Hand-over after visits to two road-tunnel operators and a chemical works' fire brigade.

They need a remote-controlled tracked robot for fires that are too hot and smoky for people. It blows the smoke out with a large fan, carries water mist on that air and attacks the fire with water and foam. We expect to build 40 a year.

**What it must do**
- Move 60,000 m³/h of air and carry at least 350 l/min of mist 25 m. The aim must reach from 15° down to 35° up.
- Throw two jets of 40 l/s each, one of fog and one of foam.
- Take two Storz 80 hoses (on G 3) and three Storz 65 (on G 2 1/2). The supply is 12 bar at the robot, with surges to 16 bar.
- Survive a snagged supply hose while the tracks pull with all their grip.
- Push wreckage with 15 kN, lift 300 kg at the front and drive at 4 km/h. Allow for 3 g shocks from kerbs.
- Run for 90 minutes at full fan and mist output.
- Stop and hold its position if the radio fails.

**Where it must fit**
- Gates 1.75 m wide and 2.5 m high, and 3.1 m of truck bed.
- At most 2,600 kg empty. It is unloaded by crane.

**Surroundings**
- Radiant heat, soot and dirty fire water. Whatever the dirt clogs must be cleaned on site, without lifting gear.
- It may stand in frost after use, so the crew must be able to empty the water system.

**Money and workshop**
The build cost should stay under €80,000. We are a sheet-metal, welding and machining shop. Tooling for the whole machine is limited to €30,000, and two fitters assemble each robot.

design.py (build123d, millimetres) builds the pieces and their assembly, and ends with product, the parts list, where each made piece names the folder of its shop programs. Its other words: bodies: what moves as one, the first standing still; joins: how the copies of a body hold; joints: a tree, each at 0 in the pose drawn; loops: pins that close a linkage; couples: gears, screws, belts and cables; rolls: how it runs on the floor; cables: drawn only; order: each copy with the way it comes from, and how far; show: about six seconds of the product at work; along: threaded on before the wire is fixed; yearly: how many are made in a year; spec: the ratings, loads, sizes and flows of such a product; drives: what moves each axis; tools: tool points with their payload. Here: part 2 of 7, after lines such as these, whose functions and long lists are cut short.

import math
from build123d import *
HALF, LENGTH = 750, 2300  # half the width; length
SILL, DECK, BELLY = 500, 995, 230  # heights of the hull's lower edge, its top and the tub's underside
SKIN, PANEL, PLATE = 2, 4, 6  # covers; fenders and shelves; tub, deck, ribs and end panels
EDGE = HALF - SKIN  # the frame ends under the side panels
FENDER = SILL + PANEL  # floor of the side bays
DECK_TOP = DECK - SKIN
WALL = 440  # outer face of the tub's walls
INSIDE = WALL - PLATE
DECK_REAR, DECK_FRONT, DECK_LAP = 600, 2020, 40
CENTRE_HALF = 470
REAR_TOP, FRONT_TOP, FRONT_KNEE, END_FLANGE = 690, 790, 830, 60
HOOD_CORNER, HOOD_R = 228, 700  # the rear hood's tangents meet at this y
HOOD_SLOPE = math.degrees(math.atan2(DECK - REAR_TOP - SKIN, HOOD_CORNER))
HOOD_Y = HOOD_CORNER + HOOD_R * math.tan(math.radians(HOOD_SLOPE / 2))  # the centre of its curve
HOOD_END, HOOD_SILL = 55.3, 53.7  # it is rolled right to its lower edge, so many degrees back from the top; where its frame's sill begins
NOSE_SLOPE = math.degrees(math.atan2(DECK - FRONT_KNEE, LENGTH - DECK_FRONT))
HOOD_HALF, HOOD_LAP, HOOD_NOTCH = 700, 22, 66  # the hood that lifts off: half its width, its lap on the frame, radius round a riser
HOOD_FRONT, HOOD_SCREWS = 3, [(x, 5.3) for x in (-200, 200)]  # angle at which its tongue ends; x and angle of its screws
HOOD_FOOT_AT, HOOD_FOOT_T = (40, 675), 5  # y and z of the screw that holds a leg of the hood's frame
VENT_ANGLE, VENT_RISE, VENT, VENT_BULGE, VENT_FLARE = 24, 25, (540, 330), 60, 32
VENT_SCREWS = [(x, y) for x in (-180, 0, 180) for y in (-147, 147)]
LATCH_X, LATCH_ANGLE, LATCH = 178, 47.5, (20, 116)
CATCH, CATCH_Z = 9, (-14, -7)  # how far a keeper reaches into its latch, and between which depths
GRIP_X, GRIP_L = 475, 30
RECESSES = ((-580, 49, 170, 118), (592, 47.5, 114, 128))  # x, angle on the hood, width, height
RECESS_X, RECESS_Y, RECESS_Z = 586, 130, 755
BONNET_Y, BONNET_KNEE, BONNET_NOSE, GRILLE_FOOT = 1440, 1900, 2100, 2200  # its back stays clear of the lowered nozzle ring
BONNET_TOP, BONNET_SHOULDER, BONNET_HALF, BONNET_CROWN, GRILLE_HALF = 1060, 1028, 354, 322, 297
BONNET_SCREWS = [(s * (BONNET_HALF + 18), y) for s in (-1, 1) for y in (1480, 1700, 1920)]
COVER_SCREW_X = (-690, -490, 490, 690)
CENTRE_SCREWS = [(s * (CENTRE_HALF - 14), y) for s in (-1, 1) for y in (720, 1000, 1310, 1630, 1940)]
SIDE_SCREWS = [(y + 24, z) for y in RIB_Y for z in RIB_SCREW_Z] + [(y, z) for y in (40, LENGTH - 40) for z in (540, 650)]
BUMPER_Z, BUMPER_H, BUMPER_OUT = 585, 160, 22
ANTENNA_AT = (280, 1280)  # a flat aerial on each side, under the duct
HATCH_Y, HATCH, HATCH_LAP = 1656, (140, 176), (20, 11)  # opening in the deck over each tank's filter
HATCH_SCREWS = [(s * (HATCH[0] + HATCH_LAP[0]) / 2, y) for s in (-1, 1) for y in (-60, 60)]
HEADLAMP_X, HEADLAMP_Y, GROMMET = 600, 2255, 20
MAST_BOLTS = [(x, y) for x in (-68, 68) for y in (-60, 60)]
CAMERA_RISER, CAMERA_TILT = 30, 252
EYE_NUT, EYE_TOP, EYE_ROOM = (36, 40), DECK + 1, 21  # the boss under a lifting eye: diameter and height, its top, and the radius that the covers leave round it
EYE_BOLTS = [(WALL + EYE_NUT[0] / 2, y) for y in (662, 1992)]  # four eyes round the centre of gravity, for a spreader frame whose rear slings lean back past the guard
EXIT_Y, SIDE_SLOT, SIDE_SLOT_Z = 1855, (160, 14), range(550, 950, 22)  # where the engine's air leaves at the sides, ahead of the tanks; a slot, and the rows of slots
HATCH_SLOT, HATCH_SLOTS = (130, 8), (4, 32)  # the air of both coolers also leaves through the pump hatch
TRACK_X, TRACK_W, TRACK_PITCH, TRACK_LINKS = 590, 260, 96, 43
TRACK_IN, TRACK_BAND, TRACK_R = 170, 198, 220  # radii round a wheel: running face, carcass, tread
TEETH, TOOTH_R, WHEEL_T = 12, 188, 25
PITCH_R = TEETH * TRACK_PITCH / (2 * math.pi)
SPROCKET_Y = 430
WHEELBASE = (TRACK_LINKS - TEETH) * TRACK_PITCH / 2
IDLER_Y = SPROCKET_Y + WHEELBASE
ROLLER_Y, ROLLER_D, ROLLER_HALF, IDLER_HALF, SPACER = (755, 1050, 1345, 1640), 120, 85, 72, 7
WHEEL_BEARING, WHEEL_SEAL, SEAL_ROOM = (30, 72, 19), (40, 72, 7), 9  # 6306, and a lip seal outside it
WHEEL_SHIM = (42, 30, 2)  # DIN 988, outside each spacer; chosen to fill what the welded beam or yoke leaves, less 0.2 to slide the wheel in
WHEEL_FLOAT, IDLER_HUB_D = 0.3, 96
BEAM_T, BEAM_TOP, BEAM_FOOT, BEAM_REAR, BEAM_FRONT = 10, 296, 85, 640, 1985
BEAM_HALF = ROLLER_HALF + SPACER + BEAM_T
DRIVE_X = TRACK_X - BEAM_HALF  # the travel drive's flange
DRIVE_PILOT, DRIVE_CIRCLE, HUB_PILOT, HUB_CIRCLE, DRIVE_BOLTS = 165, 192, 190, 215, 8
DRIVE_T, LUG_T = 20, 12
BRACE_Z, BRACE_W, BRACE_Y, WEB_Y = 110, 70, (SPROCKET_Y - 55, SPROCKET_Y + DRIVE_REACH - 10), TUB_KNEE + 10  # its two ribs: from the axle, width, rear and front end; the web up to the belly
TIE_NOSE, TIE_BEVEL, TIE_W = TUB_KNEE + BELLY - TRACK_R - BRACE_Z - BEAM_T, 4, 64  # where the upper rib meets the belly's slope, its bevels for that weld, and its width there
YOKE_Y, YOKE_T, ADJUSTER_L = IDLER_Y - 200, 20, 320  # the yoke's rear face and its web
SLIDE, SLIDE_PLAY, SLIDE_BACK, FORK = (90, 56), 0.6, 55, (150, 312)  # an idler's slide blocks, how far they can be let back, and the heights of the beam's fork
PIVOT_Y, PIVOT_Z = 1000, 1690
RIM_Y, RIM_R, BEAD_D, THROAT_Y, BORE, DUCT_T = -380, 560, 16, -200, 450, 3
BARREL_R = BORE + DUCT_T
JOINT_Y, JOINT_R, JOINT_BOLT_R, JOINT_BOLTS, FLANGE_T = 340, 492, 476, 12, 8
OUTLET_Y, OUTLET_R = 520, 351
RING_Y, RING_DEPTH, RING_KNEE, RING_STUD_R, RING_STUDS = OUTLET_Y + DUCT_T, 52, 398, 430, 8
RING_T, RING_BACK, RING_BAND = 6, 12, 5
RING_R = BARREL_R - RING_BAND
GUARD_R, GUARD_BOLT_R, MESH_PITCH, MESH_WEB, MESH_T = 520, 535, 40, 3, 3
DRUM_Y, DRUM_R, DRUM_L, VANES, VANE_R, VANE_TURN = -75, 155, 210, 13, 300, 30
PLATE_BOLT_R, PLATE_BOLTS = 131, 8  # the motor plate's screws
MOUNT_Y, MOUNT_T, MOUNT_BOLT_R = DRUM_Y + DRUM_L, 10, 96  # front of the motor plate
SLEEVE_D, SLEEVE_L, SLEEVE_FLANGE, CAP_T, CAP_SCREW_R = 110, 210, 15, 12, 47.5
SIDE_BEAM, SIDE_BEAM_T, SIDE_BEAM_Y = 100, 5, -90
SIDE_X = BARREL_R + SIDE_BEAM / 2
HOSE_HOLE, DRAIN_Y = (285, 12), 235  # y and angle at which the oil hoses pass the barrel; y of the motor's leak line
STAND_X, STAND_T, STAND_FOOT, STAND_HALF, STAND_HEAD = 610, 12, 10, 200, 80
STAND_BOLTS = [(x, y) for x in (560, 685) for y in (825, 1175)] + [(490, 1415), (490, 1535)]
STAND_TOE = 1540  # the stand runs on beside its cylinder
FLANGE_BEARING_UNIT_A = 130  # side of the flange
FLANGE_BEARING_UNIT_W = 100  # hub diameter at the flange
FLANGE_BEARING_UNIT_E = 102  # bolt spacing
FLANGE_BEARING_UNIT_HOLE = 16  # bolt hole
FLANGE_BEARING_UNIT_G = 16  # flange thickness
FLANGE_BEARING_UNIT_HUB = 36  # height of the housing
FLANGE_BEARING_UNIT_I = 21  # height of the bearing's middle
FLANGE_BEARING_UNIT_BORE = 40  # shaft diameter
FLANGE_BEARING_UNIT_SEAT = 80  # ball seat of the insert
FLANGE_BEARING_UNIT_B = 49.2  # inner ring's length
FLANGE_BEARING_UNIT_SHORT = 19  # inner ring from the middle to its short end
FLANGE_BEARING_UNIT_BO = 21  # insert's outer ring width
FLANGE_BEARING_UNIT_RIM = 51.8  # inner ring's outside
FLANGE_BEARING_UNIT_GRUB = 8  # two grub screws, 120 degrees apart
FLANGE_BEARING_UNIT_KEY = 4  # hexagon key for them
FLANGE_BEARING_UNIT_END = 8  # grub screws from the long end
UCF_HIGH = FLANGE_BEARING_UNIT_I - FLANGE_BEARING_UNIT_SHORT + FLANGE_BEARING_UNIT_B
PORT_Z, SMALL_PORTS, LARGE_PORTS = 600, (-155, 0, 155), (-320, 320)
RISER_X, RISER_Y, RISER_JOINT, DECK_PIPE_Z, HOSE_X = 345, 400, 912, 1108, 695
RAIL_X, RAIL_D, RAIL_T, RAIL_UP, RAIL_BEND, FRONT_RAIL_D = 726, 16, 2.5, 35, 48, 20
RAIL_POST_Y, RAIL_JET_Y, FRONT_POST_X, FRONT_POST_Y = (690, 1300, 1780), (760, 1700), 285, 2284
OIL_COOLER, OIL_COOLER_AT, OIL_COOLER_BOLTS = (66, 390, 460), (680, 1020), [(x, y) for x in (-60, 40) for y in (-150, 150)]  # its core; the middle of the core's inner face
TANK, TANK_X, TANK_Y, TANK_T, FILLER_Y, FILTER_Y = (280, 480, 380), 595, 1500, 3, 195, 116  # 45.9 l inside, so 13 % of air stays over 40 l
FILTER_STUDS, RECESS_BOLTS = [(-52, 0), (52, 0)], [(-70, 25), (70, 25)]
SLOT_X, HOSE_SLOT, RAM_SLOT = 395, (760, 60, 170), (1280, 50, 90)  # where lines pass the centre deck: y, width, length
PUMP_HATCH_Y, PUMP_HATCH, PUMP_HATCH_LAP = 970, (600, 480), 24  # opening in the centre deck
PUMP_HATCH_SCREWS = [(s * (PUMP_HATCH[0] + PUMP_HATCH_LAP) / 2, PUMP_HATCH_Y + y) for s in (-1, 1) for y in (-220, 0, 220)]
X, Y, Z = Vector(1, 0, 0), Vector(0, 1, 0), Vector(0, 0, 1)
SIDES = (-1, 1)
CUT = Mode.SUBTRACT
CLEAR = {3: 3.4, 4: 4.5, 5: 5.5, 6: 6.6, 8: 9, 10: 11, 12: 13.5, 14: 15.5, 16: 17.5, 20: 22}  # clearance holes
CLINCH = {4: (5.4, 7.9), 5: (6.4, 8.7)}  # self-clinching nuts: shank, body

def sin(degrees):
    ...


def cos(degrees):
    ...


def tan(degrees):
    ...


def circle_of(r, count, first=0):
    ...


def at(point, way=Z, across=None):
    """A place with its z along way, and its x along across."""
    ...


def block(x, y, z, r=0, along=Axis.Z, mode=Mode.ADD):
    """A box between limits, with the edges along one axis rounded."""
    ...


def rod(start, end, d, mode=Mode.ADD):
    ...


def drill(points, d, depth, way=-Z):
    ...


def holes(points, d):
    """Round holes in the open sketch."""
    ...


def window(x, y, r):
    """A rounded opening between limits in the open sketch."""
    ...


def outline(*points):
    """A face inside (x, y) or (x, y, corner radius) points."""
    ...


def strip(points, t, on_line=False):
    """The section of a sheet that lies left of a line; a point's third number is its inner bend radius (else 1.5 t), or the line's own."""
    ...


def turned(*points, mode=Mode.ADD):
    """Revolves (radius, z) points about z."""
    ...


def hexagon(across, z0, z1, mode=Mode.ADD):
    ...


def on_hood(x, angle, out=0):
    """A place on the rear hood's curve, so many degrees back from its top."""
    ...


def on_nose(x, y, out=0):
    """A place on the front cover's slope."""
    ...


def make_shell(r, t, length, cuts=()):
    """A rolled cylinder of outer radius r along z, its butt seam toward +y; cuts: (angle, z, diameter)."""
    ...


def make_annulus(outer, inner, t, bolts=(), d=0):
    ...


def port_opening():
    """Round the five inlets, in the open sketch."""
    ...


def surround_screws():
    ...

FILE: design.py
DRIVE_BACK = DRIVE_X - DRIVE_T  # a drive plate's inner face


def make_drive_rib():
    """Under the travel motor; with the tie above, it makes a channel of the drive plate. Turned over, it serves on the left."""
    (rear, front), inner = BRACE_Y, DRIVE_BACK - BRACE_W
    with BuildPart() as rib:
        with BuildSketch():
            add(outline((DRIVE_BACK, rear), (DRIVE_BACK, front), (DRIVE_BACK - 12, front), (inner, WEB_Y + 2 * BEAM_T), (inner, SPROCKET_Y + 50, 40), (DRIVE_BACK - 12, rear)))
        extrude(amount=BEAM_T)
    return rib.part


def make_drive_tie(bevelled=True):
    """Over the travel motor, from the drive plate to the tub's wall and the belly's slope. Turned over, it serves on the left."""
    (rear, front), nose, inner = BRACE_Y, TIE_NOSE + TIE_BEVEL, INSIDE - TIE_W
    with BuildPart() as tie:
        with BuildSketch():
            add(outline((DRIVE_BACK, rear), (DRIVE_BACK, front), (WALL, front), (WALL, TIE_NOSE - PLATE), (INSIDE, TIE_NOSE - PLATE), (INSIDE, nose), (inner, nose), (inner, TIE_NOSE - 20, 15), (DRIVE_BACK - 12, rear)))
        extrude(amount=BEAM_T)
        if bevelled:
            chamfer(tie.edges().filter_by(Axis.X).filter_by_position(Axis.Y, nose, nose), TIE_BEVEL)
    return tie.part


def make_drive_web():
    """From the drive rib up to the belly, ahead of the travel motor; x runs inward from the drive plate."""
    high = BELLY - TRACK_R + BRACE_Z
    with BuildPart() as web:
        with BuildSketch():
            add(outline((8, 0), (BRACE_W, 0), (2 * BRACE_W, high - 10), (2 * BRACE_W, high), (0, high), (0, 8)))
        extrude(amount=BEAM_T / 2, both=True)
    return web.part


def make_bulkhead():
    """Keeps the track beam square; the adjuster pushes against the foremost."""
    half, top = BEAM_HALF - BEAM_T, BEAM_TOP - BEAM_T - TRACK_R
    with BuildPart() as plate:
        with BuildSketch():
            add(outline((-half, -40), (half, -40), (half, top - 8), (half - 8, top), (8 - half, top), (-half, top - 8)))
            Circle(CLEAR[20] / 2, mode=CUT)
        extrude(amount=LUG_T)
    return plate.part


def on_track(s):
    """A place on the line between the wheels' axes, for s along the track's pitch line from the bottom of the sprocket's turn: x across, z outward."""
    turn = math.pi * PITCH_R
    s %= 2 * (WHEELBASE + turn)
    if s < turn:
        y, angle = 0, -180 * s / turn
    elif s < turn + WHEELBASE:
        y, angle = s - turn, -180
    elif s < 2 * turn + WHEELBASE:
        y, angle = WHEELBASE, -180 * (s - WHEELBASE) / turn
    else:
        y, angle = 2 * (WHEELBASE + turn) - s, 0
    return Pos(0, y, 0) * Rot(angle + 180, 0, 0)


def make_track():
    links = [on_track(k * TRACK_PITCH) for k in range(TRACK_LINKS)]
    between = [on_track((k + 0.5) * TRACK_PITCH) for k in range(TRACK_LINKS)]
    with BuildPart() as cleat:
        with BuildSketch(Plane.XY.offset(TRACK_IN + 14)):
            add(outline((10, -38), (TRACK_W / 2 - 2, -10), (TRACK_W / 2 - 2, 38), (10, 14)))
        extrude(amount=TRACK_R - TRACK_IN - 10)
    with BuildPart() as horns:
        with BuildSketch(Plane.XZ):
            for s in SIDES:
                add(outline((s * 16, TRACK_IN + 6), (s * 46, TRACK_IN + 6), (s * 38, TRACK_IN - 28), (s * 20, TRACK_IN - 28)))
        extrude(amount=15, both=True)
    with BuildPart() as track:
        with BuildSketch(Plane.YZ):
            with Locations((WHEELBASE / 2, 0)):
                SlotCenterToCenter(WHEELBASE, 2 * TRACK_BAND)
                SlotCenterToCenter(WHEELBASE, 2 * TRACK_IN, mode=CUT)
        extrude(amount=TRACK_W / 2, both=True)
        add([p * cleat.part for p in links] + [p * cleat.part.mirror(Plane.YZ) for p in between] + [p * horns.part for p in between])
        with BuildSketch(Plane.YZ):
            with Locations((WHEELBASE / 2, 0)):
                SlotCenterToCenter(WHEELBASE, 2 * TRACK_R)
        extrude(amount=TRACK_W, both=True, mode=Mode.INTERSECT)
        with Locations(*[p * Pos(0, 0, TRACK_IN + 5) for p in links]):  # the sprocket's teeth go in between the steel cores
            Box(WHEEL_T + 4, 50, 32, mode=CUT)
    return track.part


def make_sprocket():
    with BuildPart() as sprocket:
        with BuildSketch():
            Circle(TRACK_IN)
            with PolarLocations(0, TEETH):
                add(outline((TRACK_IN - 6, -24), (TOOTH_R, -13, 5), (TOOTH_R, 13, 5), (TRACK_IN - 6, 24)))
            Circle(HUB_PILOT / 2, mode=CUT)
            holes(circle_of(HUB_CIRCLE / 2, DRIVE_BOLTS), CLEAR[12])
        extrude(amount=WHEEL_T)
    return sprocket.part


SPROCKET_SEAT = TRACK_X - WHEEL_T / 2 - DRIVE_X


def make_travel_motor():
    """Flange face at z = 0, motor and brake toward -z, the spindle inside the hub."""
    with BuildPart() as motor:
        turned((0, -62), (72, -62), (76, -58), (76, -14), (DRIVE_PILOT / 2, -14), (DRIVE_PILOT / 2, 0), (108, 0), (108, 20), (92, 24), (92, 48), (60, 48), (60, 150), (0, 150))
        block((-62, 62), (-50, 50), (-105, -62), 10)  # the counterbalance valve
        drill([(x, y, 0) for x, y in circle_of(DRIVE_CIRCLE / 2, DRIVE_BOLTS, 22.5)], 12, 19, Z)
    return motor.part


def make_travel_hub():
    with BuildPart() as hub:
        seat, pilot = SPROCKET_SEAT, HUB_PILOT / 2 - 0.03
        turned((60.05, 48.5), (98, 48.5), (98, seat - 22), (120, seat - 22), (120, seat), (pilot, seat), (pilot, seat + 28), (92, seat + 30), (92, 215), (86, 222), (30, 222), (30, 230), (0, 230), (0, 150.5), (60.05, 150.5))
        drill([(x, y, seat) for x, y in circle_of(HUB_CIRCLE / 2, DRIVE_BOLTS)], 12, 22)
        for x in (-60, 60):  # oil plugs
            rod((x, 0, 222), (x, 0, 228), 18)
    return hub.part


def bearing_bore(half):
    """The bore of a wheel with a bearing and its seal in each end, N7, from +z to -z. The bearing at +z stops on the axle's shoulder, clear of the wheel's."""
    seat, deep = WHEEL_BEARING[1] / 2 - 0.012, half - SEAL_ROOM - WHEEL_BEARING[2]
    return [(seat + 0.6, half), (seat, half - 0.6), (seat, deep - WHEEL_FLOAT), (22.5, deep - WHEEL_FLOAT), (22.5, -deep), (seat, -deep), (seat, 0.6 - half), (seat + 0.6, -half)]


def make_roller():
    """Two treads, on either side of the track's guide horns."""
    r, half = ROLLER_D / 2, ROLLER_HALF
    with BuildPart() as roller:
        turned((r - 2, -half), (r, 2 - half), (r, -52), (r - 2, -50), (30, -50), (30, 50), (r - 2, 50), (r, 52), (r, half - 2), (r - 2, half), *bearing_bore(half))
    return roller.part


def make_axle(half, stack, room):
    """For a wheel of that half width; its seats are g6. Each end stays short of the stack by room, so that its screws clamp spacers and inner rings."""
    seat, end, shoulder = WHEEL_BEARING[0] / 2 - 0.007, stack - room, half - SEAL_ROOM - WHEEL_BEARING[2]
    with BuildPart() as axle:
        turned((0, -end), (seat - 0.8, -end), (seat, 0.8 - end), (seat, -shoulder), (20, -shoulder), (20, shoulder), (seat, shoulder), (seat, end - 0.8), (seat - 0.8, end), (0, end))
        for s in SIDES:
            drill([(0, 0, s * end)], 12, 25, -s * Z)
            drill([(0, 0, s * end)], 10.2, 31, -s * Z)
    return axle.part


def make_spacer():
    """The wheel's seal runs on it, and slips on over the chamfer at z = 0."""
    bore, r, long = WHEEL_BEARING[0] / 2 + 0.1, WHEEL_SEAL[0] / 2, SEAL_ROOM + SPACER - WHEEL_SHIM[2]
    with BuildPart() as spacer:
        turned((bore, 0), (r - 0.8, 0), (r, 1.5), (r, long), (bore, long))
    return spacer.part


def make_idler_hub():
    r, half, face = IDLER_HUB_D / 2, IDLER_HALF, -WHEEL_T / 2
    with BuildPart() as hub:
        turned((r - 1, -half), (r, 1 - half), (r, face - 12), (r + 6, face - 12), (r + 6, face), (r, face), (r, half - 1), (r - 1, half), *bearing_bore(half))
    return hub.part


def make_idler_disc():
    return make_annulus(TRACK_IN, IDLER_HUB_D / 2 + 0.5, WHEEL_T, circle_of(108, 6), 64)


def make_yoke_leg():
    """The track draws the axle into the root of its slot."""
    rear, slot = YOKE_Y + YOKE_T - IDLER_Y, WHEEL_BEARING[0] + 0.4
    with BuildPart() as leg:
        with BuildSketch():
            add(outline((rear, -36), (30, -36, 12), (30, 36, 12), (rear, 36)))
            with Locations((20 + (slot - WHEEL_BEARING[0]) / 2, 0)):
                SlotCenterToCenter(40, slot, mode=CUT)
        extrude(amount=LUG_T)
    return leg.part


def make_slide_block():
    with BuildPart() as slide:
        with BuildSketch():
            RectangleRounded(*SLIDE, 8)
            Circle(WHEEL_BEARING[0] / 2 + 0.15, mode=CUT)
        extrude(amount=BEAM_T)
    return slide.part


def make_yoke_web():
    with BuildPart() as web:
        with BuildSketch():
            Rectangle(2 * (IDLER_HALF + SPACER + LUG_T), 84)
            holes([(-28, 0), (28, 0)], CLEAR[12])
        extrude(amount=YOKE_T)
    return web.part


def make_track_adjuster():
    """Grease cylinder and preloaded recoil spring; its stud points to -z."""
    with BuildPart() as adjuster:
        coils = [p for k in range(7) for p in ((38, 16 + 28 * k), (52, 20 + 28 * k), (52, 36 + 28 * k), (38, 40 + 28 * k))]
        turned((0, -40), (9, -40), (10, -39), (10, 0), (52, 0), (52, 14), (38, 14), *coils, (38, 212), (52, 212), (52, 226), (28, 226), (28, ADJUSTER_L - 25), (42, ADJUSTER_L - 25), (42, ADJUSTER_L), (0, ADJUSTER_L))
        rod((-40, 0, ADJUSTER_L - 60), (40, 0, ADJUSTER_L - 60), 10)  # grease nipple and relief plug
        drill([(-28, 0, ADJUSTER_L), (28, 0, ADJUSTER_L)], 12, 23)
    return adjuster.part


# ================================================================ covers
RISER_ANGLE = math.degrees(math.asin((HOOD_Y - RISER_Y) / HOOD_R))
RAIL_KNEE, RAIL_DROP = (28, 715), 150  # y and z at which a spray rail turns forward under the hood, and how far it runs on down to its union
RAIL_END = (RAIL_KNEE[0] + RAIL_DROP * cos(45), RAIL_KNEE[1] - RAIL_DROP * sin(45))


def vent_outline(grow):
    """Straight above and below, bowed at both ends."""
    half, high = VENT[0] / 2, VENT[1] / 2
    r = (high**2 + VENT_BULGE**2) / (2 * VENT_BULGE)
    with BuildSketch() as shape:
        Rectangle(2 * half + 200, 2 * (high + grow))
        with Locations((half - r, 0)):
            Circle(r + grow, mode=Mode.INTERSECT)
        Rectangle(2 * (half - r / 2), 2 * (high + grow))
        mirror(about=Plane.YZ)
        fillet([v for v in shape.vertices() if abs(v.X) > half - 2 * VENT_BULGE], 60 + grow)
    return shape.sketch


def vent_form(inset):
    """The vent's raised boss as a solid, its top at z = -inset."""
    deep = 75
    with BuildPart() as form:
        top = Pos(0, 0, -inset) * vent_outline(inset * (tan(VENT_FLARE) - 1 / cos(VENT_FLARE)))
        foot = Pos(0, 0, -deep) * vent_outline(deep * tan(VENT_FLARE) - inset / cos(VENT_FLARE))
        loft([foot, top], ruled=True)
        fillet(form.edges().group_by(Axis.Z)[-1], 10 - inset)
    return form.part


VENT_WINDOW = (450, 264, 50)


def make_vent_frame():
    with BuildPart() as frame:
        add(vent_form(0))
        add(vent_form(SKIN), mode=CUT)
        rod((-400, 0, -VENT_RISE - HOOD_R), (400, 0, -VENT_RISE - HOOD_R), 2 * (HOOD_R + SKIN), CUT)
        with BuildSketch():
            RectangleRounded(*VENT_WINDOW)
            with Locations(*VENT_SCREWS):
                Circle(CLINCH[4][0] / 2)
        extrude(amount=-SKIN, mode=CUT)
    return frame.part


def make_vent_plate():
    with BuildPart() as plate:
        with BuildSketch():
            add(vent_outline(-6))
            slots = [(56 * (k + row % 2 / 2), 20 * row) for row in range(-6, 7) for k in range(-4, 5)]
            with Locations(*[(x, y) for x, y in slots if abs(x) <= 200 - (abs(y) > 90) * 28]):
                SlotOverall(40, 9, mode=CUT)
            holes(VENT_SCREWS, CLEAR[4])
        extrude(amount=1.5)
    return plate.part


def hood_sector(start, end):
    """A wedge from the centre of the hood's curve, between two angles back from its top."""
    return outline((HOOD_Y, DECK - HOOD_R), *[(HOOD_Y - 2 * HOOD_R * sin(a), DECK - HOOD_R + 2 * HOOD_R * cos(a)) for a in (start, end)])


def hood_section(out):
    """A sheet on the hood's curve, so far above the deck's skin."""
    with BuildSketch() as section:
        with Locations((HOOD_Y, DECK - HOOD_R)):
            Circle(HOOD_R + out)
            Circle(HOOD_R + out - SKIN, mode=CUT)
        add(hood_sector(0, HOOD_END), mode=Mode.INTERSECT)
        with Locations((HOOD_Y, DECK + out)):
            Rectangle(DECK_REAR + DECK_LAP - HOOD_Y, SKIN, align=(Align.MIN, Align.MAX))
    return Plane.YZ * section.face()


def trim_hood(x, start, end):
    """Between limits across, cuts away what lies between two angles of the hood's curve."""
    extrude(Plane.YZ.offset(x[0]) * hood_sector(start, end), x[1] - x[0], mode=CUT)


HOOD_TONGUE = RISER_X - HOOD_NOTCH


def make_hood_frame():
    """Stays on the hull with the risers and the spray rails that pass it; the hood lies on it, and covers its opening over the tub."""
    with BuildPart() as frame:
        extrude(hood_section(0), EDGE - 0.3, both=True)
        trim_hood((-WALL, WALL), RISER_ANGLE + 7, HOOD_SILL)
        for s in SIDES:  # behind the recesses
            trim_hood(sorted((s * (WALL + 40), s * (HOOD_HALF - HOOD_LAP))), RECESSES[1][1] - 6, HOOD_SILL)
        trim_hood((HOOD_LAP - HOOD_TONGUE, HOOD_TONGUE - HOOD_LAP), HOOD_FRONT + 4.5, HOOD_SILL)
        for s in SIDES:  # a deck pipe slides in from behind, with its flange under the frame
            trim_hood((s * RISER_X - 56, s * RISER_X + 56), RISER_ANGLE, HOOD_SILL)
        with BuildSketch(*[on_hood(s * RISER_X, RISER_ANGLE, 5) for s in SIDES]):
            Circle(60)
        with BuildSketch(*[on_hood(s * RAIL_X, HOOD_SLOPE - 1.2, 5) for s in SIDES]):
            SlotOverall(44, 20, rotation=90)
        with BuildSketch(*[on_hood(x, angle, 5) for x, angle in HOOD_SCREWS]):
            Circle(CLINCH[5][0] / 2)
        extrude(amount=-30, mode=CUT)
        drill([(x, DECK_REAR + 20, DECK) for x in COVER_SCREW_X], CLEAR[6], SKIN)
    return frame.part


def make_hood_foot():
    """Stands on edge under a leg of the hood's frame, against the rear panel's flange."""
    y, z = HOOD_FOOT_AT
    with BuildPart() as foot:
        with BuildSketch(Plane.YZ):
            add(outline((y - 16, z - 12, 5), (y + 16, z - 12, 5), (y + 16, DECK), (y - 16, DECK)))
            with Locations((HOOD_Y, DECK - HOOD_R)):
                Circle(HOOD_R - SKIN, mode=Mode.INTERSECT)
            holes([HOOD_FOOT_AT], CLEAR[6])
        extrude(amount=HOOD_FOOT_T)
    return foot.part


def make_rear_hood():
    """Lifts off backward from under the deck pipes and between the rails."""
    with BuildPart() as hood:
        extrude(hood_section(SKIN), HOOD_HALF, both=True)
        trim_hood((-HALF, HALF), -10, HOOD_FRONT)
        for s in SIDES:
            trim_hood(sorted((s * HOOD_TONGUE, s * HALF)), 0, RISER_ANGLE)
        for out in (5, -25):  # square to the curved sheet
            with BuildSketch(on_hood(0, VENT_ANGLE, out)):
                RectangleRounded(VENT_WINDOW[0], VENT_WINDOW[1] * (1 + out / HOOD_R), VENT_WINDOW[2])
        loft(ruled=True, mode=CUT)
        with BuildSketch(*[on_hood(s * RISER_X, RISER_ANGLE, 5) for s in SIDES]):
            Circle(HOOD_NOTCH)
        with BuildSketch(*[on_hood(s * LATCH_X, LATCH_ANGLE, 5) for s in SIDES]):
            RectangleRounded(LATCH[0], LATCH[1] - 10, 2)
        with BuildSketch(*[on_hood(x, angle, 5) for x, angle in HOOD_SCREWS]):
            Circle(CLEAR[5] / 2)
        for x, angle, wide, high in RECESSES:
            with BuildSketch(on_hood(x, angle, 5)):
                RectangleRounded(wide, high, 20 if x < 0 else 5)
        extrude(amount=-30, mode=CUT)
        x, angle, wide, _ = RECESSES[0]
        trim_hood((x - wide / 2, x + wide / 2), angle, HOOD_END + 1)  # the couplers' recess is open to the lower edge
    return hood.part


def make_hood_grip():
    with BuildPart() as bar:
        Box(10, 10, GRIP_L)
    return bar.part


def make_hood_latch():
    """Flush lever latch, on the hood's curve. It is shut, and its pawl is the floor of the pocket that takes the keeper"""
    end = 5 - LATCH[1] / 2
    with BuildPart() as latch:
        block((-LATCH[0] / 2 - 3, LATCH[0] / 2 + 3), (-LATCH[1] / 2, LATCH[1] / 2), (-4, 3), 8)
        rod((-30, 0, -HOOD_R - SKIN), (30, 0, -HOOD_R - SKIN), 2 * (HOOD_R + SKIN), CUT)
        block((-LATCH[0] / 2, LATCH[0] / 2), (end, -end), (-18, 1), 4)
        block((-5, 5), (end, end + CATCH + 3), (CATCH_Z[0], CATCH_Z[1] + 1), mode=CUT)
        block((-6, 6), (-45, 25), (3, 6), 3)
        rod((0, 42, 3), (0, 42, 9), 16)
    return latch.part


def make_latch_keeper():
    """Stands on edge behind the rear panel; its tapered tongue lies in the latch, and draws the hood down."""
    end, (low, high) = 5 - LATCH[1] / 2, CATCH_Z
    tongue = [(on_hood(0, LATCH_ANGLE, SKIN) * Pos(0, y, z)).position for y, z in ((end - 14, high - 1), (end + CATCH, high), (end + CATCH, low + 1.5), (end, low), (end - 3, low), (end - 6, low - 18))]
    with BuildPart() as keeper:
        with BuildSketch(Plane.YZ):
            add(outline((PLATE, REAR_TOP - 32), (PLATE, REAR_TOP - 6), *[(p.Y, p.Z) for p in tongue], (PLATE + 14, REAR_TOP - 32)))
        extrude(amount=PLATE / 2, both=True)
    return keeper.part


def make_tank_hatch():
    """The filler cap stands through it; with it off, the tank's filter lifts out."""
    with BuildPart() as hatch:
        with BuildSketch():
            RectangleRounded(HATCH[0] + 2 * HATCH_LAP[0], HATCH[1] + 2 * HATCH_LAP[1], 12)
            holes(HATCH_SCREWS, CLEAR[6])
            holes([(0, TANK_Y + FILLER_Y - HATCH_Y)], 72)
        extrude(amount=SKIN)
    return hatch.part


def make_antenna():
    with BuildPart() as antenna:
        turned((0, -12), (8, -12), (8, 0), (26, 0), (24, 18, 8), (0, 18))
    return antenna.part


def make_centre_deck():
    with BuildPart() as deck:
        with BuildSketch():
            rear, front, half = DECK_REAR + DECK_LAP + 1, DECK_FRONT - DECK_LAP - 1, BONNET_HALF - 20
            add(outline((-CENTRE_HALF, rear), (CENTRE_HALF, rear), (CENTRE_HALF, front), (half, front), (half, BONNET_Y + 20, 20), (-half, BONNET_Y + 20, 20), (-half, front), (-CENTRE_HALF, front)))
            holes(CENTRE_SCREWS, CLEAR[6])
            for x, y in mirrored(EYE_BOLTS):  # its corners are cut back from the lifting eyes
                out = -EYE_ROOM if y < PIVOT_Y else EYE_ROOM
                window((x - EYE_ROOM, x + EYE_ROOM), sorted((y - out, y + 2 * out)), 6)
            holes(BONNET_SCREWS + PUMP_HATCH_SCREWS, CLINCH[5][0])
            holes([(s * ANTENNA_AT[0], ANTENNA_AT[1]) for s in SIDES], 16.4)
            for y, wide, long in (HOSE_SLOT, RAM_SLOT):
                with Locations((-SLOT_X, y), (SLOT_X, y)):
                    SlotOverall(long, wide, rotation=90, mode=CUT)
            with Locations((0, PUMP_HATCH_Y)):
                RectangleRounded(*PUMP_HATCH, 20, mode=CUT)
        extrude(amount=SKIN)
    return deck.part


def make_pump_hatch():
    """Reaches the pumps and their hoses while the centre deck stays on; its slots let the hot air out, and no finger in."""
    with BuildPart() as hatch:
        with BuildSketch():
            with Locations((0, PUMP_HATCH_Y)):
                RectangleRounded(PUMP_HATCH[0] + 2 * PUMP_HATCH_LAP, PUMP_HATCH[1] + 2 * PUMP_HATCH_LAP, 12)
                with GridLocations(HATCH_SLOT[0] + 15, HATCH_SLOT[1] + 6, *HATCH_SLOTS):
                    SlotOverall(*HATCH_SLOT, mode=CUT)
            holes(PUMP_HATCH_SCREWS, CLEAR[5])
        extrude(amount=SKIN)
    return hatch.part


def make_slot_grommet(wide, long):
    """Push-in type; its groove takes a 2 mm sheet under z = 0."""
    with BuildPart() as grommet:
        for grow, low, high in ((0, -SKIN, 0), (8, 0, 2), (1.6, -SKIN - 3, -SKIN)):
            with BuildSketch(Plane.XY.offset(low)):
                SlotOverall(long + grow, wide + grow, rotation=90)
                SlotOverall(long - 5, wide - 5, rotation=90, mode=CUT)
            extrude(amount=high - low)
    return grommet.part


def make_front_cover():
    with BuildPart() as cover:
        with BuildSketch(Plane.YZ):
            add(strip([(LENGTH, FRONT_TOP), (LENGTH, FRONT_KNEE, 8), (DECK_FRONT, DECK, 8), (DECK_FRONT - DECK_LAP, DECK)], SKIN))
        extrude(amount=EDGE - 0.3, both=True)
        half, run = BONNET_HALF - 20, lambda y: (y - DECK_FRONT) / cos(NOSE_SLOPE)
        block((-half, half), (DECK_FRONT - DECK_LAP, DECK_FRONT + 20), (DECK - 30, DECK), mode=CUT)
        with BuildSketch(on_nose(0, DECK_FRONT)):  # under the bonnet
            add(outline((-half, 0), (half, 0), (half, run(BONNET_NOSE + 25)), (GRILLE_HALF - 16, run(GRILLE_FOOT - 14), 10), (16 - GRILLE_HALF, run(GRILLE_FOOT - 14), 10), (-half, run(BONNET_NOSE + 25))))
            with Locations(*[(s * HEADLAMP_X, run(HEADLAMP_Y - 70)) for s in SIDES]):
                Circle(CLEAR[8] / 2)
            with Locations(*[(s * HEADLAMP_X, run(HEADLAMP_Y - 115)) for s in SIDES]):
                Circle(GROMMET / 2)
            with Locations(*[(s * FRONT_POST_X, run(FRONT_POST_Y)) for s in SIDES]):
                Circle(CLEAR[6] / 2)
        extrude(amount=-SKIN, mode=CUT)
        drill([(x, DECK_FRONT - 22, DECK) for x in COVER_SCREW_X], CLEAR[6], SKIN)
        for x, y in mirrored(EYE_BOLTS[1:]):
            block((x - EYE_ROOM, x + EYE_ROOM), (y - 2 * EYE_ROOM, y + EYE_ROOM), (DECK - SKIN, DECK), 15, mode=CUT)
    return cover.part


def make_side_panel(slots_y=(EXIT_Y,)):
    with BuildPart() as panel:
        with BuildSketch(Plane.YZ):
            add(outline((0, SILL, 4), (LENGTH, SILL, 4), (LENGTH, FRONT_KNEE, 10), (DECK_FRONT, DECK, 10), (HOOD_CORNER, DECK, HOOD_R), (0, REAR_TOP + SKIN)))
            holes(SIDE_SCREWS, CLEAR[6])
            with Locations(*[(y, z) for y in slots_y for z in SIDE_SLOT_Z]):
                SlotOverall(*SIDE_SLOT, mode=CUT)
        extrude(amount=SKIN)
    return panel.part


def make_cooler_panel():
    """The right side panel, through which the oil cooler draws its air."""
    return make_side_panel((EXIT_Y, *[OIL_COOLER_AT[1] + s * (SIDE_SLOT[0] / 2 + 8) for s in SIDES]))


def make_bumper():
    """A web between two raised ribs; upside down, it serves on the left. Its inner end follows the port surround."""
    half, centre, r = BUMPER_H / 2, LARGE_PORTS[1] + 15, 104
    web, rib, out = half - 48, half - 26, SKIN - BUMPER_OUT
    start, long, short = (centre + math.sqrt(r ** 2 - z ** 2) for z in (half - 7, web - 2, rib + 3))
    slope = math.hypot(out, rib - web)
    upper = [(0, web), (out, rib), (out, half - SKIN), (-SKIN, half - SKIN)]
    with BuildPart() as bumper:
        with BuildSketch(Plane.YZ.offset(start)):
            add(strip([(y, -z) for y, z in upper[::-1]] + upper, SKIN))
        extrude(amount=HALF - start)
        with BuildSketch(Plane.XZ):
            with Locations((centre, 0)):
                Circle(r)
            with Locations(*[(short + 20, s * (web + rib + 1) / 2) for s in SIDES]):
                Rectangle(40, rib - web + 5, mode=CUT)
        extrude(amount=2 * BUMPER_OUT, mode=CUT)
        with BuildSketch(*[at((0, 0, s * web), X.cross(Vector(0, out, s * (rib - web)))) for s in SIDES]):  # square to the slopes
            add(outline((centre, -10), (long, -10), (long, 3), (short, slope - 3), (centre, slope - 3)))
        extrude(amount=6, both=True, mode=CUT)
    return bumper.part


def make_reflector():
    with BuildPart() as reflector:
        block((-78, 78), (-26, 26), (0, 4), 3)
    return reflector.part


def make_port_surround():
    with BuildPart() as surround:
        with BuildSketch():
            with Locations((0, -3)):
                SlotOverall(860, 174)
            port_opening()
            holes(surround_screws(), CLEAR[6])
        extrude(amount=8)
    return surround.part


def make_recess_panel(units, opening=None):
    """Stands on a fender behind an opening of the hood; units: (x, z, diameter) of its holes; opening: limits in x and z."""
    with BuildPart() as panel:
        with BuildSketch(Plane.YZ):
            add(strip([(0, 310), (0, 0), (45, 0)], 3))
        extrude(amount=115, both=True)
        drill([(x, y, 3) for x, y in RECESS_BOLTS], CLEAR[8], 3)
        for x, z, d in units:
            drill([(x, 0, z)], d, 3, Y)
        if opening:
            block(opening[0], (0, 3), opening[1], 10, Axis.Y, CUT)
    return panel.part


COUPLER_HOLES = [(-38, RECESS_Z - FENDER - 15, 22.5), (44, RECESS_Z - FENDER - 15, 22.5), (12, RECESS_Z - FENDER + 25, 22.3)]
LEVER_HOLES = [(x, RECESS_Z - FENDER - 30, CLEAR[6]) for x in (-64, 76)]
PILOT_WINDOW = (-40, 52), (RECESS_Z - FENDER - 68, RECESS_Z - FENDER - 22)  # for the pilot lines behind the hand levers


def make_oil_coupler():
    with BuildPart() as coupler:
        turned((0, -22), (11, -22), (11, 0), (17, 0), (17, 40), (21, 42), (21, 66), (19, 68), (9, 68), (9, 50), (0, 50))
    return coupler.part


def make_battery_isolator():
    """Its body lies behind the panel, toward -z."""
    with BuildPart() as switch:
        turned((0, -38), (21, -38), (21, 0), (11, 0), (11, 20), (0, 20))
        block((-9, 9), (-3, 3), (20, 42), 2)
        for x in (-11, 11):
            rod((x, 0, -56), (x, 0, -38), 10)
    return switch.part


def make_lever_valve():
    """Three hand levers, for pitch, blade and brake release, which work without the radio; the back lies on z = 0."""
    with BuildPart() as valve:
        block((-80, 80), (-12, 12), (0, 8), 4)
        block((-55, 55), (-45, 25), (0, 45), 4)
        for x in (-36, 0, 36):
            rod((x, 20, 28), (x, 45, 40), 20)
            rod((x, 40, 38), (x, 66, 50), 14)
        drill([(-70, 0, 8), (70, 0, 8)], CLEAR[6], 8)
    return valve.part


def make_stop_button():
    with BuildPart() as button:
        turned((0, -47), (11, -47), (11, 0), (14.75, 0), (14.75, 11), (9, 11), (9, 20), (20, 20), (20, 32, 3), (14, 39, 6), (0, 39))
    return button.part


def make_panel_nut(d):
    with BuildPart() as nut:
        hexagon(d + 6, 0, 6)
        drill([(0, 0, 6)], d, 6)
    return nut.part

def make_bonnet():
    right = [(BONNET_HALF + 32, DECK + SKIN), (BONNET_HALF, DECK + SKIN), (BONNET_HALF, BONNET_SHOULDER), (BONNET_CROWN, BONNET_TOP)]
    slant = math.dist(right[2], right[3])
    with BuildPart() as bonnet:
        with BuildSketch(Plane.XZ.offset(-BONNET_NOSE)):
            add(strip(right + [(-x, z) for x, z in right[::-1]], SKIN))
        extrude(amount=BONNET_NOSE - BONNET_Y)
        block((-BONNET_CROWN - 1.5, BONNET_CROWN + 1.5), (BONNET_KNEE, BONNET_NOSE), (BONNET_SHOULDER, BONNET_TOP), mode=CUT)
        for s in SIDES:  # the shoulders run out along the grille's top
            with BuildSketch(Plane((s * BONNET_CROWN, 0, BONNET_TOP), x_dir=(s, 0, -1), z_dir=(1, 0, s))):
                add(outline((-3, BONNET_KNEE), (4, BONNET_KNEE), (slant - 6, BONNET_NOSE), (-3, BONNET_NOSE)))
        extrude(amount=5, both=True, mode=CUT)
        block((-400, 400), (DECK_FRONT - 8, BONNET_NOSE), (DECK, DECK + 8), mode=CUT)
        with BuildSketch(*[Plane.YZ.offset(x) for x in (-BONNET_HALF, BONNET_HALF - SKIN)]):  # the sides follow the slope down
            add(outline((DECK_FRONT - 4, DECK + 8), (DECK_FRONT - 4, DECK + 1), (DECK_FRONT, DECK + 1), (BONNET_NOSE, DECK + 1 - (BONNET_NOSE - DECK_FRONT) * tan(NOSE_SLOPE)), (BONNET_NOSE, DECK + 8)))
        extrude(amount=SKIN)
        drill([(x, y, DECK) for x, y in BONNET_SCREWS], CLEAR[5], SKIN, Z)
    return bonnet.part


def make_bonnet_back():
    with BuildPart() as back:
        with BuildSketch(Plane.XZ):
            right = [(BONNET_HALF, DECK + 0.5), (BONNET_HALF, BONNET_SHOULDER, 5), (BONNET_CROWN, BONNET_TOP, 5)]
            add(outline(*right, *[(-p[0], *p[1:]) for p in right[::-1]]))
        extrude(amount=SKIN)
    return back.part


GRILLE_TOP, GRILLE_LOW = BONNET_SHOULDER + 4, DECK - (GRILLE_FOOT - DECK_FRONT) * tan(NOSE_SLOPE) + 3


def make_grille():
    """The bonnet's sloping nose, and below its fold the bars."""
    nose, face = Vector(0, BONNET_NOSE - BONNET_KNEE, GRILLE_TOP - BONNET_TOP), Vector(0, GRILLE_FOOT - BONNET_NOSE, GRILLE_LOW - GRILLE_TOP)
    top, pitch = BONNET_HALF - 6, (face.length - 26) / 8
    width = lambda v: top - (top - GRILLE_HALF) * max(v - 6, 0) / (face.length - 6)
    with BuildPart() as grille:
        with BuildSketch(Plane.YZ):
            add(strip([(GRILLE_FOOT, GRILLE_LOW), (BONNET_NOSE, GRILLE_TOP), (BONNET_KNEE + 0.5, BONNET_TOP)], SKIN))
        extrude(amount=top, both=True)
        with BuildSketch(at((0, BONNET_KNEE, BONNET_TOP), X.cross(nose))):
            for s in SIDES:
                add(outline((s * (BONNET_CROWN + 1), -1), (s * 400, -1), (s * 400, nose.length - 6), (s * top, nose.length - 6)))
        with BuildSketch(at((0, BONNET_NOSE, GRILLE_TOP), X.cross(face))):
            for s in SIDES:
                add(outline((s * top, 6), (s * 400, 6), (s * 400, face.length + 1), (s * width(face.length + 1), face.length + 1)))
            for k in range(8):
                with Locations((0, 18 + pitch * k)):
                    Rectangle(2 * width(26 + pitch * k) - 16, pitch - 7)
        extrude(amount=3, both=True, mode=CUT)
    return grille.part


WING_RUN = Vector(GRILLE_HALF + 6 - BONNET_HALF, GRILLE_FOOT - BONNET_NOSE, 0)


def make_grille_wing():
    """Closes the gap between the grille's edge and the front cover."""
    with BuildPart() as wing:
        with BuildSketch():
            add(outline((0, DECK - (BONNET_NOSE - DECK_FRONT) * tan(NOSE_SLOPE) + 1.5), (WING_RUN.length, GRILLE_LOW - 1.5), (WING_RUN.length, GRILLE_LOW + 3), (0, GRILLE_TOP + 3)))
        extrude(amount=SKIN / 2, both=True)
    return wing.part


HEADLAMP_FACE = Rot(NOSE_SLOPE, 0, 0) * at((0, 80, 42), Y)


def make_headlamp():
    """Its foot lies on the slope at z = 0, with a stud toward -z; the lamp looks level."""
    with BuildPart() as lamp:
        turned((0, -50), (40, -50), (66, -30), (73, -8), (73, 5), (65, 5), (65, 3), (68, 3), (68, 0), (0, 0))
    with BuildPart() as unit:
        add(HEADLAMP_FACE * lamp.part)
        block((-22, 22), (-15, 30), (0, 4))
        block((-22, 22), (20, 30), (0, 40))
        rod((0, 0, -16), (0, 0, 0), 8)
    return unit.part


def make_headlamp_glass():
    with BuildPart() as glass:
        turned((0, 0), (68, 0), (68, 3), (0, 3))
        with Locations(*[(x, y, 3) for x, y in [(0, 0), *circle_of(44, 8)]]):  # a lens over each diode
            Cone(15, 9, 3, align=(Align.CENTER, Align.CENTER, Align.MIN))
    return glass.part


def make_camera_damper():
    with BuildPart() as damper:
        block((-84, 84), (-76, 76), (0, CAMERA_RISER), 10)
        drill([(x, y, 0) for x, y in MAST_BOLTS], CLEAR[8], CAMERA_RISER, Z)
        drill([(0, 0, 0)], 40, CAMERA_RISER, Z)
    return damper.part


def make_camera_base():
    with BuildPart() as base:
        block((-90, 90), (-78, 78), (0, 10), 14)
        turned((0, 10), (79, 10), (73, 34), (73, 44), (70, 46), (70, 62), (30, 62), (30, 90), (0, 90))
        drill([(x, y, 0) for x, y in MAST_BOLTS], CLEAR[8], 10, Z)
    return base.part


def make_camera_yoke():
    with BuildPart() as yoke:
        turned((30.1, 62.5), (71, 62.5), (71, 90, 60), (82, 150, 60), (82, 190), (0, 190), (0, 90.5), (30.1, 90.5))
        for s in SIDES:
            with BuildSketch(Plane.YZ.offset(s * 74)):
                add(outline((-26, 140), (26, 140), (42, CAMERA_TILT), (-42, CAMERA_TILT)))
                with Locations((0, CAMERA_TILT)):
                    Circle(42)
            extrude(amount=s * 22)
            with Locations(at((s * 96, 0, CAMERA_TILT), s * X)):
                Cone(42, 33, 12, align=(Align.CENTER, Align.CENTER, Align.MIN))
        rod((-77, 0, CAMERA_TILT), (77, 0, CAMERA_TILT), 206, CUT)
        rod((-92, 0, CAMERA_TILT), (92, 0, CAMERA_TILT), 40.2, CUT)
    return yoke.part


def make_camera_head():
    """Tilt axis along x; zoom window, wiper and infrared lamp look toward +y."""
    with BuildPart() as head:
        with BuildSketch():
            with BuildLine():
                Polyline((-76.5, 62), (-76.5, 20), (-91, 20), (-91, 0), (91, 0), (91, 20), (76.5, 20), (76.5, 62))
                ThreePointArc((76.5, 62), (0, 98), (-76.5, 62))
            make_face()
        revolve(axis=Axis.X)
        block((-100, 100), (72, 110), (-110, 110), mode=CUT)
        with BuildSketch(Plane.XZ.offset(-72)):
            with Locations((0, 22)):
                Circle(42)
            with Locations((0, -30)):
                SlotOverall(66, 62, rotation=90)
        extrude(amount=-14)
        drill([(0, 86, 30)], 52, 4, -Y)
        drill([(0, 86, -34)], 46, 4, -Y)
        block((-22, 30), (86, 90), (-4, 1))
    return head.part


INTAKE_MANDREL = [(40.5, 0), (54, 0, 5), (68, 72, 6.5), (103, 72)]


def make_spinning(mandrel, t, bolts=(), d=0):
    """A sheet spun over a mandrel of (radius, z) points; its wide flange may have holes."""
    with BuildPart() as spinning:
        revolve(Plane.XZ * strip(mandrel[::-1], t, on_line=True), Axis.Z)
        if bolts:
            drill([(x, y, mandrel[-1][1]) for x, y in bolts], d, t)
    return spinning.part


def make_intake_cone():
    return make_spinning(INTAKE_MANDREL, 1.5, MAST_BOLTS, CLEAR[8])


def make_rain_cap():
    """Pre-cleaner: its spigot goes down through the cone to the air cleaner."""
    with BuildPart() as cap:
        turned((34, -150), (40, -150), (40, 0), (52, 0), (52, 66), (102, 60), (104, 62), (96, 84, 40), (50, 103, 150), (0, 105), (0, 70), (34, 70))
        for x, y in circle_of(60, 10):
            drill([(x, y, 38)], 22, 30, (-x, -y, 0))
    return cap.part


# ================================================================ fan stands
def make_stand_foot():
    """Turned over, it serves on the left."""
    with BuildPart() as foot:
        with BuildSketch():
            x0, rear, front = CENTRE_HALF, PIVOT_Y - STAND_HALF - 12, PIVOT_Y + STAND_HALF + 12
            add(outline((x0 + 1, rear, 10), (712, rear, 10), (712, front, 10), (635, front + 90, 40), (635, STAND_TOE + 15, 10), (x0 + 1, STAND_TOE + 15, 10)))
            holes(STAND_BOLTS, CLEAR[12])
        extrude(amount=STAND_FOOT)
    return foot.part


STAND_H = PIVOT_Z - DECK_TOP - STAND_FOOT
UCF_BOLTS = [(a * FLANGE_BEARING_UNIT_E / 2, b * FLANGE_BEARING_UNIT_E / 2) for a in SIDES for b in SIDES]


def make_stand_plate():
    """An A-frame, with the pitch axis at its origin."""
    with BuildPart() as plate:
        with BuildSketch():
            toe = STAND_TOE - PIVOT_Y
            add(outline((-STAND_HALF, -STAND_H), (toe, -STAND_H), (toe, 60 - STAND_H, 20), (170, 175 - STAND_H, 80), (STAND_HEAD - 8, STAND_HEAD - 8, 20), (8 - STAND_HEAD, STAND_HEAD - 8, 20)))
            add(outline((-100, 70 - STAND_H, 25), (100, 70 - STAND_H, 25), (32, -170, 25), (-32, -170, 25)), mode=CUT)
            holes(UCF_BOLTS, CLEAR[14])
            Circle(30, mode=CUT)
        extrude(amount=STAND_T)
    return plate.part


GUSSET_LEAN = 8


def make_stand_gusset():
    with BuildPart() as gusset:
        with BuildSketch():
            add(outline((0, 0.6), (82, 0.6), (82, 30), (14, STAND_H - 100), (0, STAND_H - 100)))
        extrude(amount=4, both=True)
    return gusset.part


def make_flange_bearing_unit_housing():
    with BuildPart() as housing:
        with BuildSketch():
            RectangleRounded(FLANGE_BEARING_UNIT_A, FLANGE_BEARING_UNIT_A, (FLANGE_BEARING_UNIT_A - FLANGE_BEARING_UNIT_E) / 2)
        extrude(amount=FLANGE_BEARING_UNIT_G)
        fillet(housing.edges().group_by(Axis.Z)[-1], 1.5)
        with Locations((0, 0, FLANGE_BEARING_UNIT_G)):
            Cone(FLANGE_BEARING_UNIT_W / 2 - 0.5, 0.46 * FLANGE_BEARING_UNIT_W, FLANGE_BEARING_UNIT_HUB - FLANGE_BEARING_UNIT_G, align=(Align.CENTER, Align.CENTER, Align.MIN))
        with Locations(Pos(0, 0, (FLANGE_BEARING_UNIT_G + FLANGE_BEARING_UNIT_HUB) / 2 + 1) * Rot(0, 0, -90) * Rot(0, 90, 0)):  # the grease nipple
            Cylinder(3.5, FLANGE_BEARING_UNIT_W / 2 + 4, align=(Align.CENTER, Align.CENTER, Align.MIN))
            Cylinder(2.2, FLANGE_BEARING_UNIT_W / 2 + 8, align=(Align.CENTER, Align.CENTER, Align.MIN))
        with Locations((0, 0, FLANGE_BEARING_UNIT_I)):
            Sphere(FLANGE_BEARING_UNIT_SEAT / 2 + 0.05, mode=Mode.SUBTRACT)  # the insert swivels in this seat
        with Locations((0, 0, FLANGE_BEARING_UNIT_I / 2)):
            Box(FLANGE_BEARING_UNIT_SEAT + 0.1, FLANGE_BEARING_UNIT_BO + 0.6, FLANGE_BEARING_UNIT_I, mode=Mode.SUBTRACT)  # the insert goes in here, turned on edge
        Cylinder(0.42 * FLANGE_BEARING_UNIT_A, 0.7 * FLANGE_BEARING_UNIT_G, mode=Mode.SUBTRACT)  # the back is hollow
        with GridLocations(FLANGE_BEARING_UNIT_E, FLANGE_BEARING_UNIT_E, 2, 2):
            Cylinder(FLANGE_BEARING_UNIT_HOLE / 2, 3 * FLANGE_BEARING_UNIT_G, mode=Mode.SUBTRACT)
    return housing.part


def make_flange_bearing_unit_outer_ring():
    with BuildPart() as ring:
        Sphere(FLANGE_BEARING_UNIT_SEAT / 2)
        Cylinder(FLANGE_BEARING_UNIT_SEAT, FLANGE_BEARING_UNIT_BO, mode=Mode.INTERSECT)
        Cylinder(FLANGE_BEARING_UNIT_RIM / 2 + 0.05, FLANGE_BEARING_UNIT_BO, mode=Mode.SUBTRACT)
        with Locations((0, 0, -FLANGE_BEARING_UNIT_BO / 2), (0, 0, FLANGE_BEARING_UNIT_BO / 2)):
            Cylinder(0.2 * FLANGE_BEARING_UNIT_RIM + 0.3 * FLANGE_BEARING_UNIT_SEAT, 2.4, mode=Mode.SUBTRACT)  # the seals lie a little deep
    return Pos(0, 0, FLANGE_BEARING_UNIT_I) * ring.part


def make_flange_bearing_unit_inner_ring():
    with BuildPart() as ring:
        Cylinder(FLANGE_BEARING_UNIT_RIM / 2, FLANGE_BEARING_UNIT_B, align=(Align.CENTER, Align.CENTER, Align.MIN))
        chamfer(ring.edges().filter_by(GeomType.CIRCLE), 0.6)
        Cylinder(FLANGE_BEARING_UNIT_BORE / 2, 3 * FLANGE_BEARING_UNIT_B, mode=Mode.SUBTRACT)
        for turn in (-100, 20):
            side = Pos(0, 0, FLANGE_BEARING_UNIT_B - FLANGE_BEARING_UNIT_END) * Rot(0, 0, turn) * Pos(FLANGE_BEARING_UNIT_RIM / 2, 0, 0) * Rot(0, 90, 0)
            with Locations(side):
                Cylinder(FLANGE_BEARING_UNIT_GRUB / 2, 1.6, mode=Mode.SUBTRACT)  # a grub screw, just under the surface
            with BuildSketch(Plane(side)):
                RegularPolygon(FLANGE_BEARING_UNIT_KEY / math.sqrt(3), 6)
            extrude(amount=-3, mode=Mode.SUBTRACT)
    return Pos(0, 0, FLANGE_BEARING_UNIT_I - FLANGE_BEARING_UNIT_SHORT) * ring.part


# ================================================================ duct
BELL_MANDREL = [(BORE, 0), (BORE + 8, 0, 4.5), (BORE + 8, 35, 150), (506, THROAT_Y - RIM_Y - SKIN, 16), (RIM_R - BEAD_D / 2, THROAT_Y - RIM_Y - SKIN)]  # a lip at the throat
CONE_MANDREL = [(OUTLET_R, 0), (OUTLET_R + 12, 0, 8), (BORE, OUTLET_Y - JOINT_Y, 11), (JOINT_R, OUTLET_Y - JOINT_Y)]
RING_RISE = RING_DEPTH - RING_BACK - RING_T
RING_MANDREL = [(OUTLET_R, 0), (OUTLET_R + 7, 0, 10), (RING_KNEE, RING_RISE, 16), (RING_R, RING_RISE)]
GUARD_BOLTS = circle_of(GUARD_BOLT_R, 4, 45)
JOINT_HOLES = circle_of(JOINT_BOLT_R, JOINT_BOLTS, 15)
STUD_HOLES = circle_of(RING_STUD_R, RING_STUDS, 22.5)
MOUNT_HOLES = circle_of(MOUNT_BOLT_R, 6, 0)
CAP_HOLES = circle_of(CAP_SCREW_R, 4, 45)
PLATE_HOLES = circle_of(PLATE_BOLT_R, PLATE_BOLTS)


def make_bell_mouth():
    return make_spinning(BELL_MANDREL, SKIN, GUARD_BOLTS, CLEAR[6])


def make_cone():
    return make_spinning(CONE_MANDREL, DUCT_T, JOINT_HOLES, CLEAR[8])


def make_barrel():
    return make_shell(BARREL_R, DUCT_T, JOINT_Y - THROAT_Y - 1, [(a, HOSE_HOLE[0] - THROAT_Y, 42.3) for a in (-HOSE_HOLE[1], 180 + HOSE_HOLE[1])] + [(-HOSE_HOLE[1], DRAIN_Y - THROAT_Y, 20.3)])


def make_wall_union():
    with BuildPart() as union:
        turned((12.5, -40), (19, -40), (21, -38), (21, 38), (19, 40), (12.5, 40))
    return union.part


def make_drain_union():
    with BuildPart() as union:
        turned((5, -25), (9, -25), (10, -24), (10, 24), (9, 25), (5, 25))
    return union.part


def make_guide_vane():
    """Along z from the drum to the barrel; air comes in aslant and leaves along +y."""
    half = VANE_R * (1 - cos(VANE_TURN)) / 2
    corner = 75 - VANE_R * tan(VANE_TURN / 2) + 10
    with BuildPart() as vane:
        with BuildSketch(Plane.XY.offset(DRUM_R)):
            reach = VANE_R * tan(VANE_TURN / 2) + 8
            add(strip([(half - reach * sin(VANE_TURN), corner - reach * cos(VANE_TURN)), (half, corner, VANE_R - DUCT_T), (half, corner + reach)], DUCT_T))
        extrude(amount=BORE - DRUM_R)
        rod((0, -150, 0), (0, 150, 0), 2 * BORE - 0.1, Mode.INTERSECT)
    return vane.part


def make_side_beam():
    with BuildPart() as beam:
        with BuildSketch(Plane.XZ.offset(-SIDE_BEAM_Y)):
            RectangleRounded(SIDE_BEAM, SIDE_BEAM, 2 * SIDE_BEAM_T)
            RectangleRounded(SIDE_BEAM - 2 * SIDE_BEAM_T, SIDE_BEAM - 2 * SIDE_BEAM_T, SIDE_BEAM_T, mode=CUT)
        extrude(amount=SIDE_BEAM_Y - JOINT_Y + FLANGE_T)
        drill([(-SIDE_BEAM / 2, 0, 0)], 50, SIDE_BEAM, X)
        drill([(15, 130 + y, SIDE_BEAM / 2) for y in (-29, 29)], 5, SIDE_BEAM_T)  # the inclinometer's
    return beam.part


def make_beam_cap():
    with BuildPart() as cap:
        with BuildSketch():
            RectangleRounded(SIDE_BEAM - 6, SIDE_BEAM - 6, 8)
            holes([(0, -34)], 6)  # vent and drain
        extrude(amount=DUCT_T)
    return cap.part


def make_lamp_cap():
    """Closes a side beam's front, outside the flange, and carries a lamp."""
    with BuildPart() as cap:
        with BuildSketch():
            add(outline((JOINT_R - SIDE_X + 0.5, -47), (47, -47, 8), (47, 47, 8), (JOINT_R - SIDE_X + 0.5, 47)))
            holes([(16, 0)], 8)
        extrude(amount=FLANGE_T)
    return cap.part


def make_trunnion():
    """z from the barrel outward. The pivot bearing slides on, finds its place within 3 mm, and is locked by its grub screws."""
    shoulder, end, seat = STAND_X - UCF_HIGH - BARREL_R - 3.5, STAND_X - 3 - BARREL_R, FLANGE_BEARING_UNIT_BORE / 2 - 0.015
    with BuildPart() as trunnion:
        turned((0, 0), (24, 0), (24.9, 1), (24.9, shoulder), (seat, shoulder), (seat, end - 2), (19, end), (0, end))
    return trunnion.part


def make_work_lamp():
    """Twin lamp on a stalk; its stud points to -z and it shines along +z."""
    with BuildPart() as lamp:
        with BuildSketch(Plane.XY.offset(30)):
            with Locations((0, 18)):
                SlotOverall(84, 52)
        extrude(amount=40)
        rod((0, 0, 0), (0, 0, 32), 22)
        rod((0, 0, -10), (0, 0, 0), 8)
        drill([(-18, 18, 70), (18, 18, 70)], 32, 3)
    return lamp.part


def make_lens(d, t):
    with BuildPart() as lens:
        Cylinder(d / 2, t, align=(Align.CENTER, Align.CENTER, Align.MIN))
    return lens.part


def make_inclinometer():
    with BuildPart() as sensor:
        block((-20, 20), (-36, 36), (0, 6), 6)
        block((-20, 20), (-20, 20), (6, 26), 4)
        drill([(0, -29, 6), (0, 29, 6)], CLEAR[5], 6)
    return sensor.part
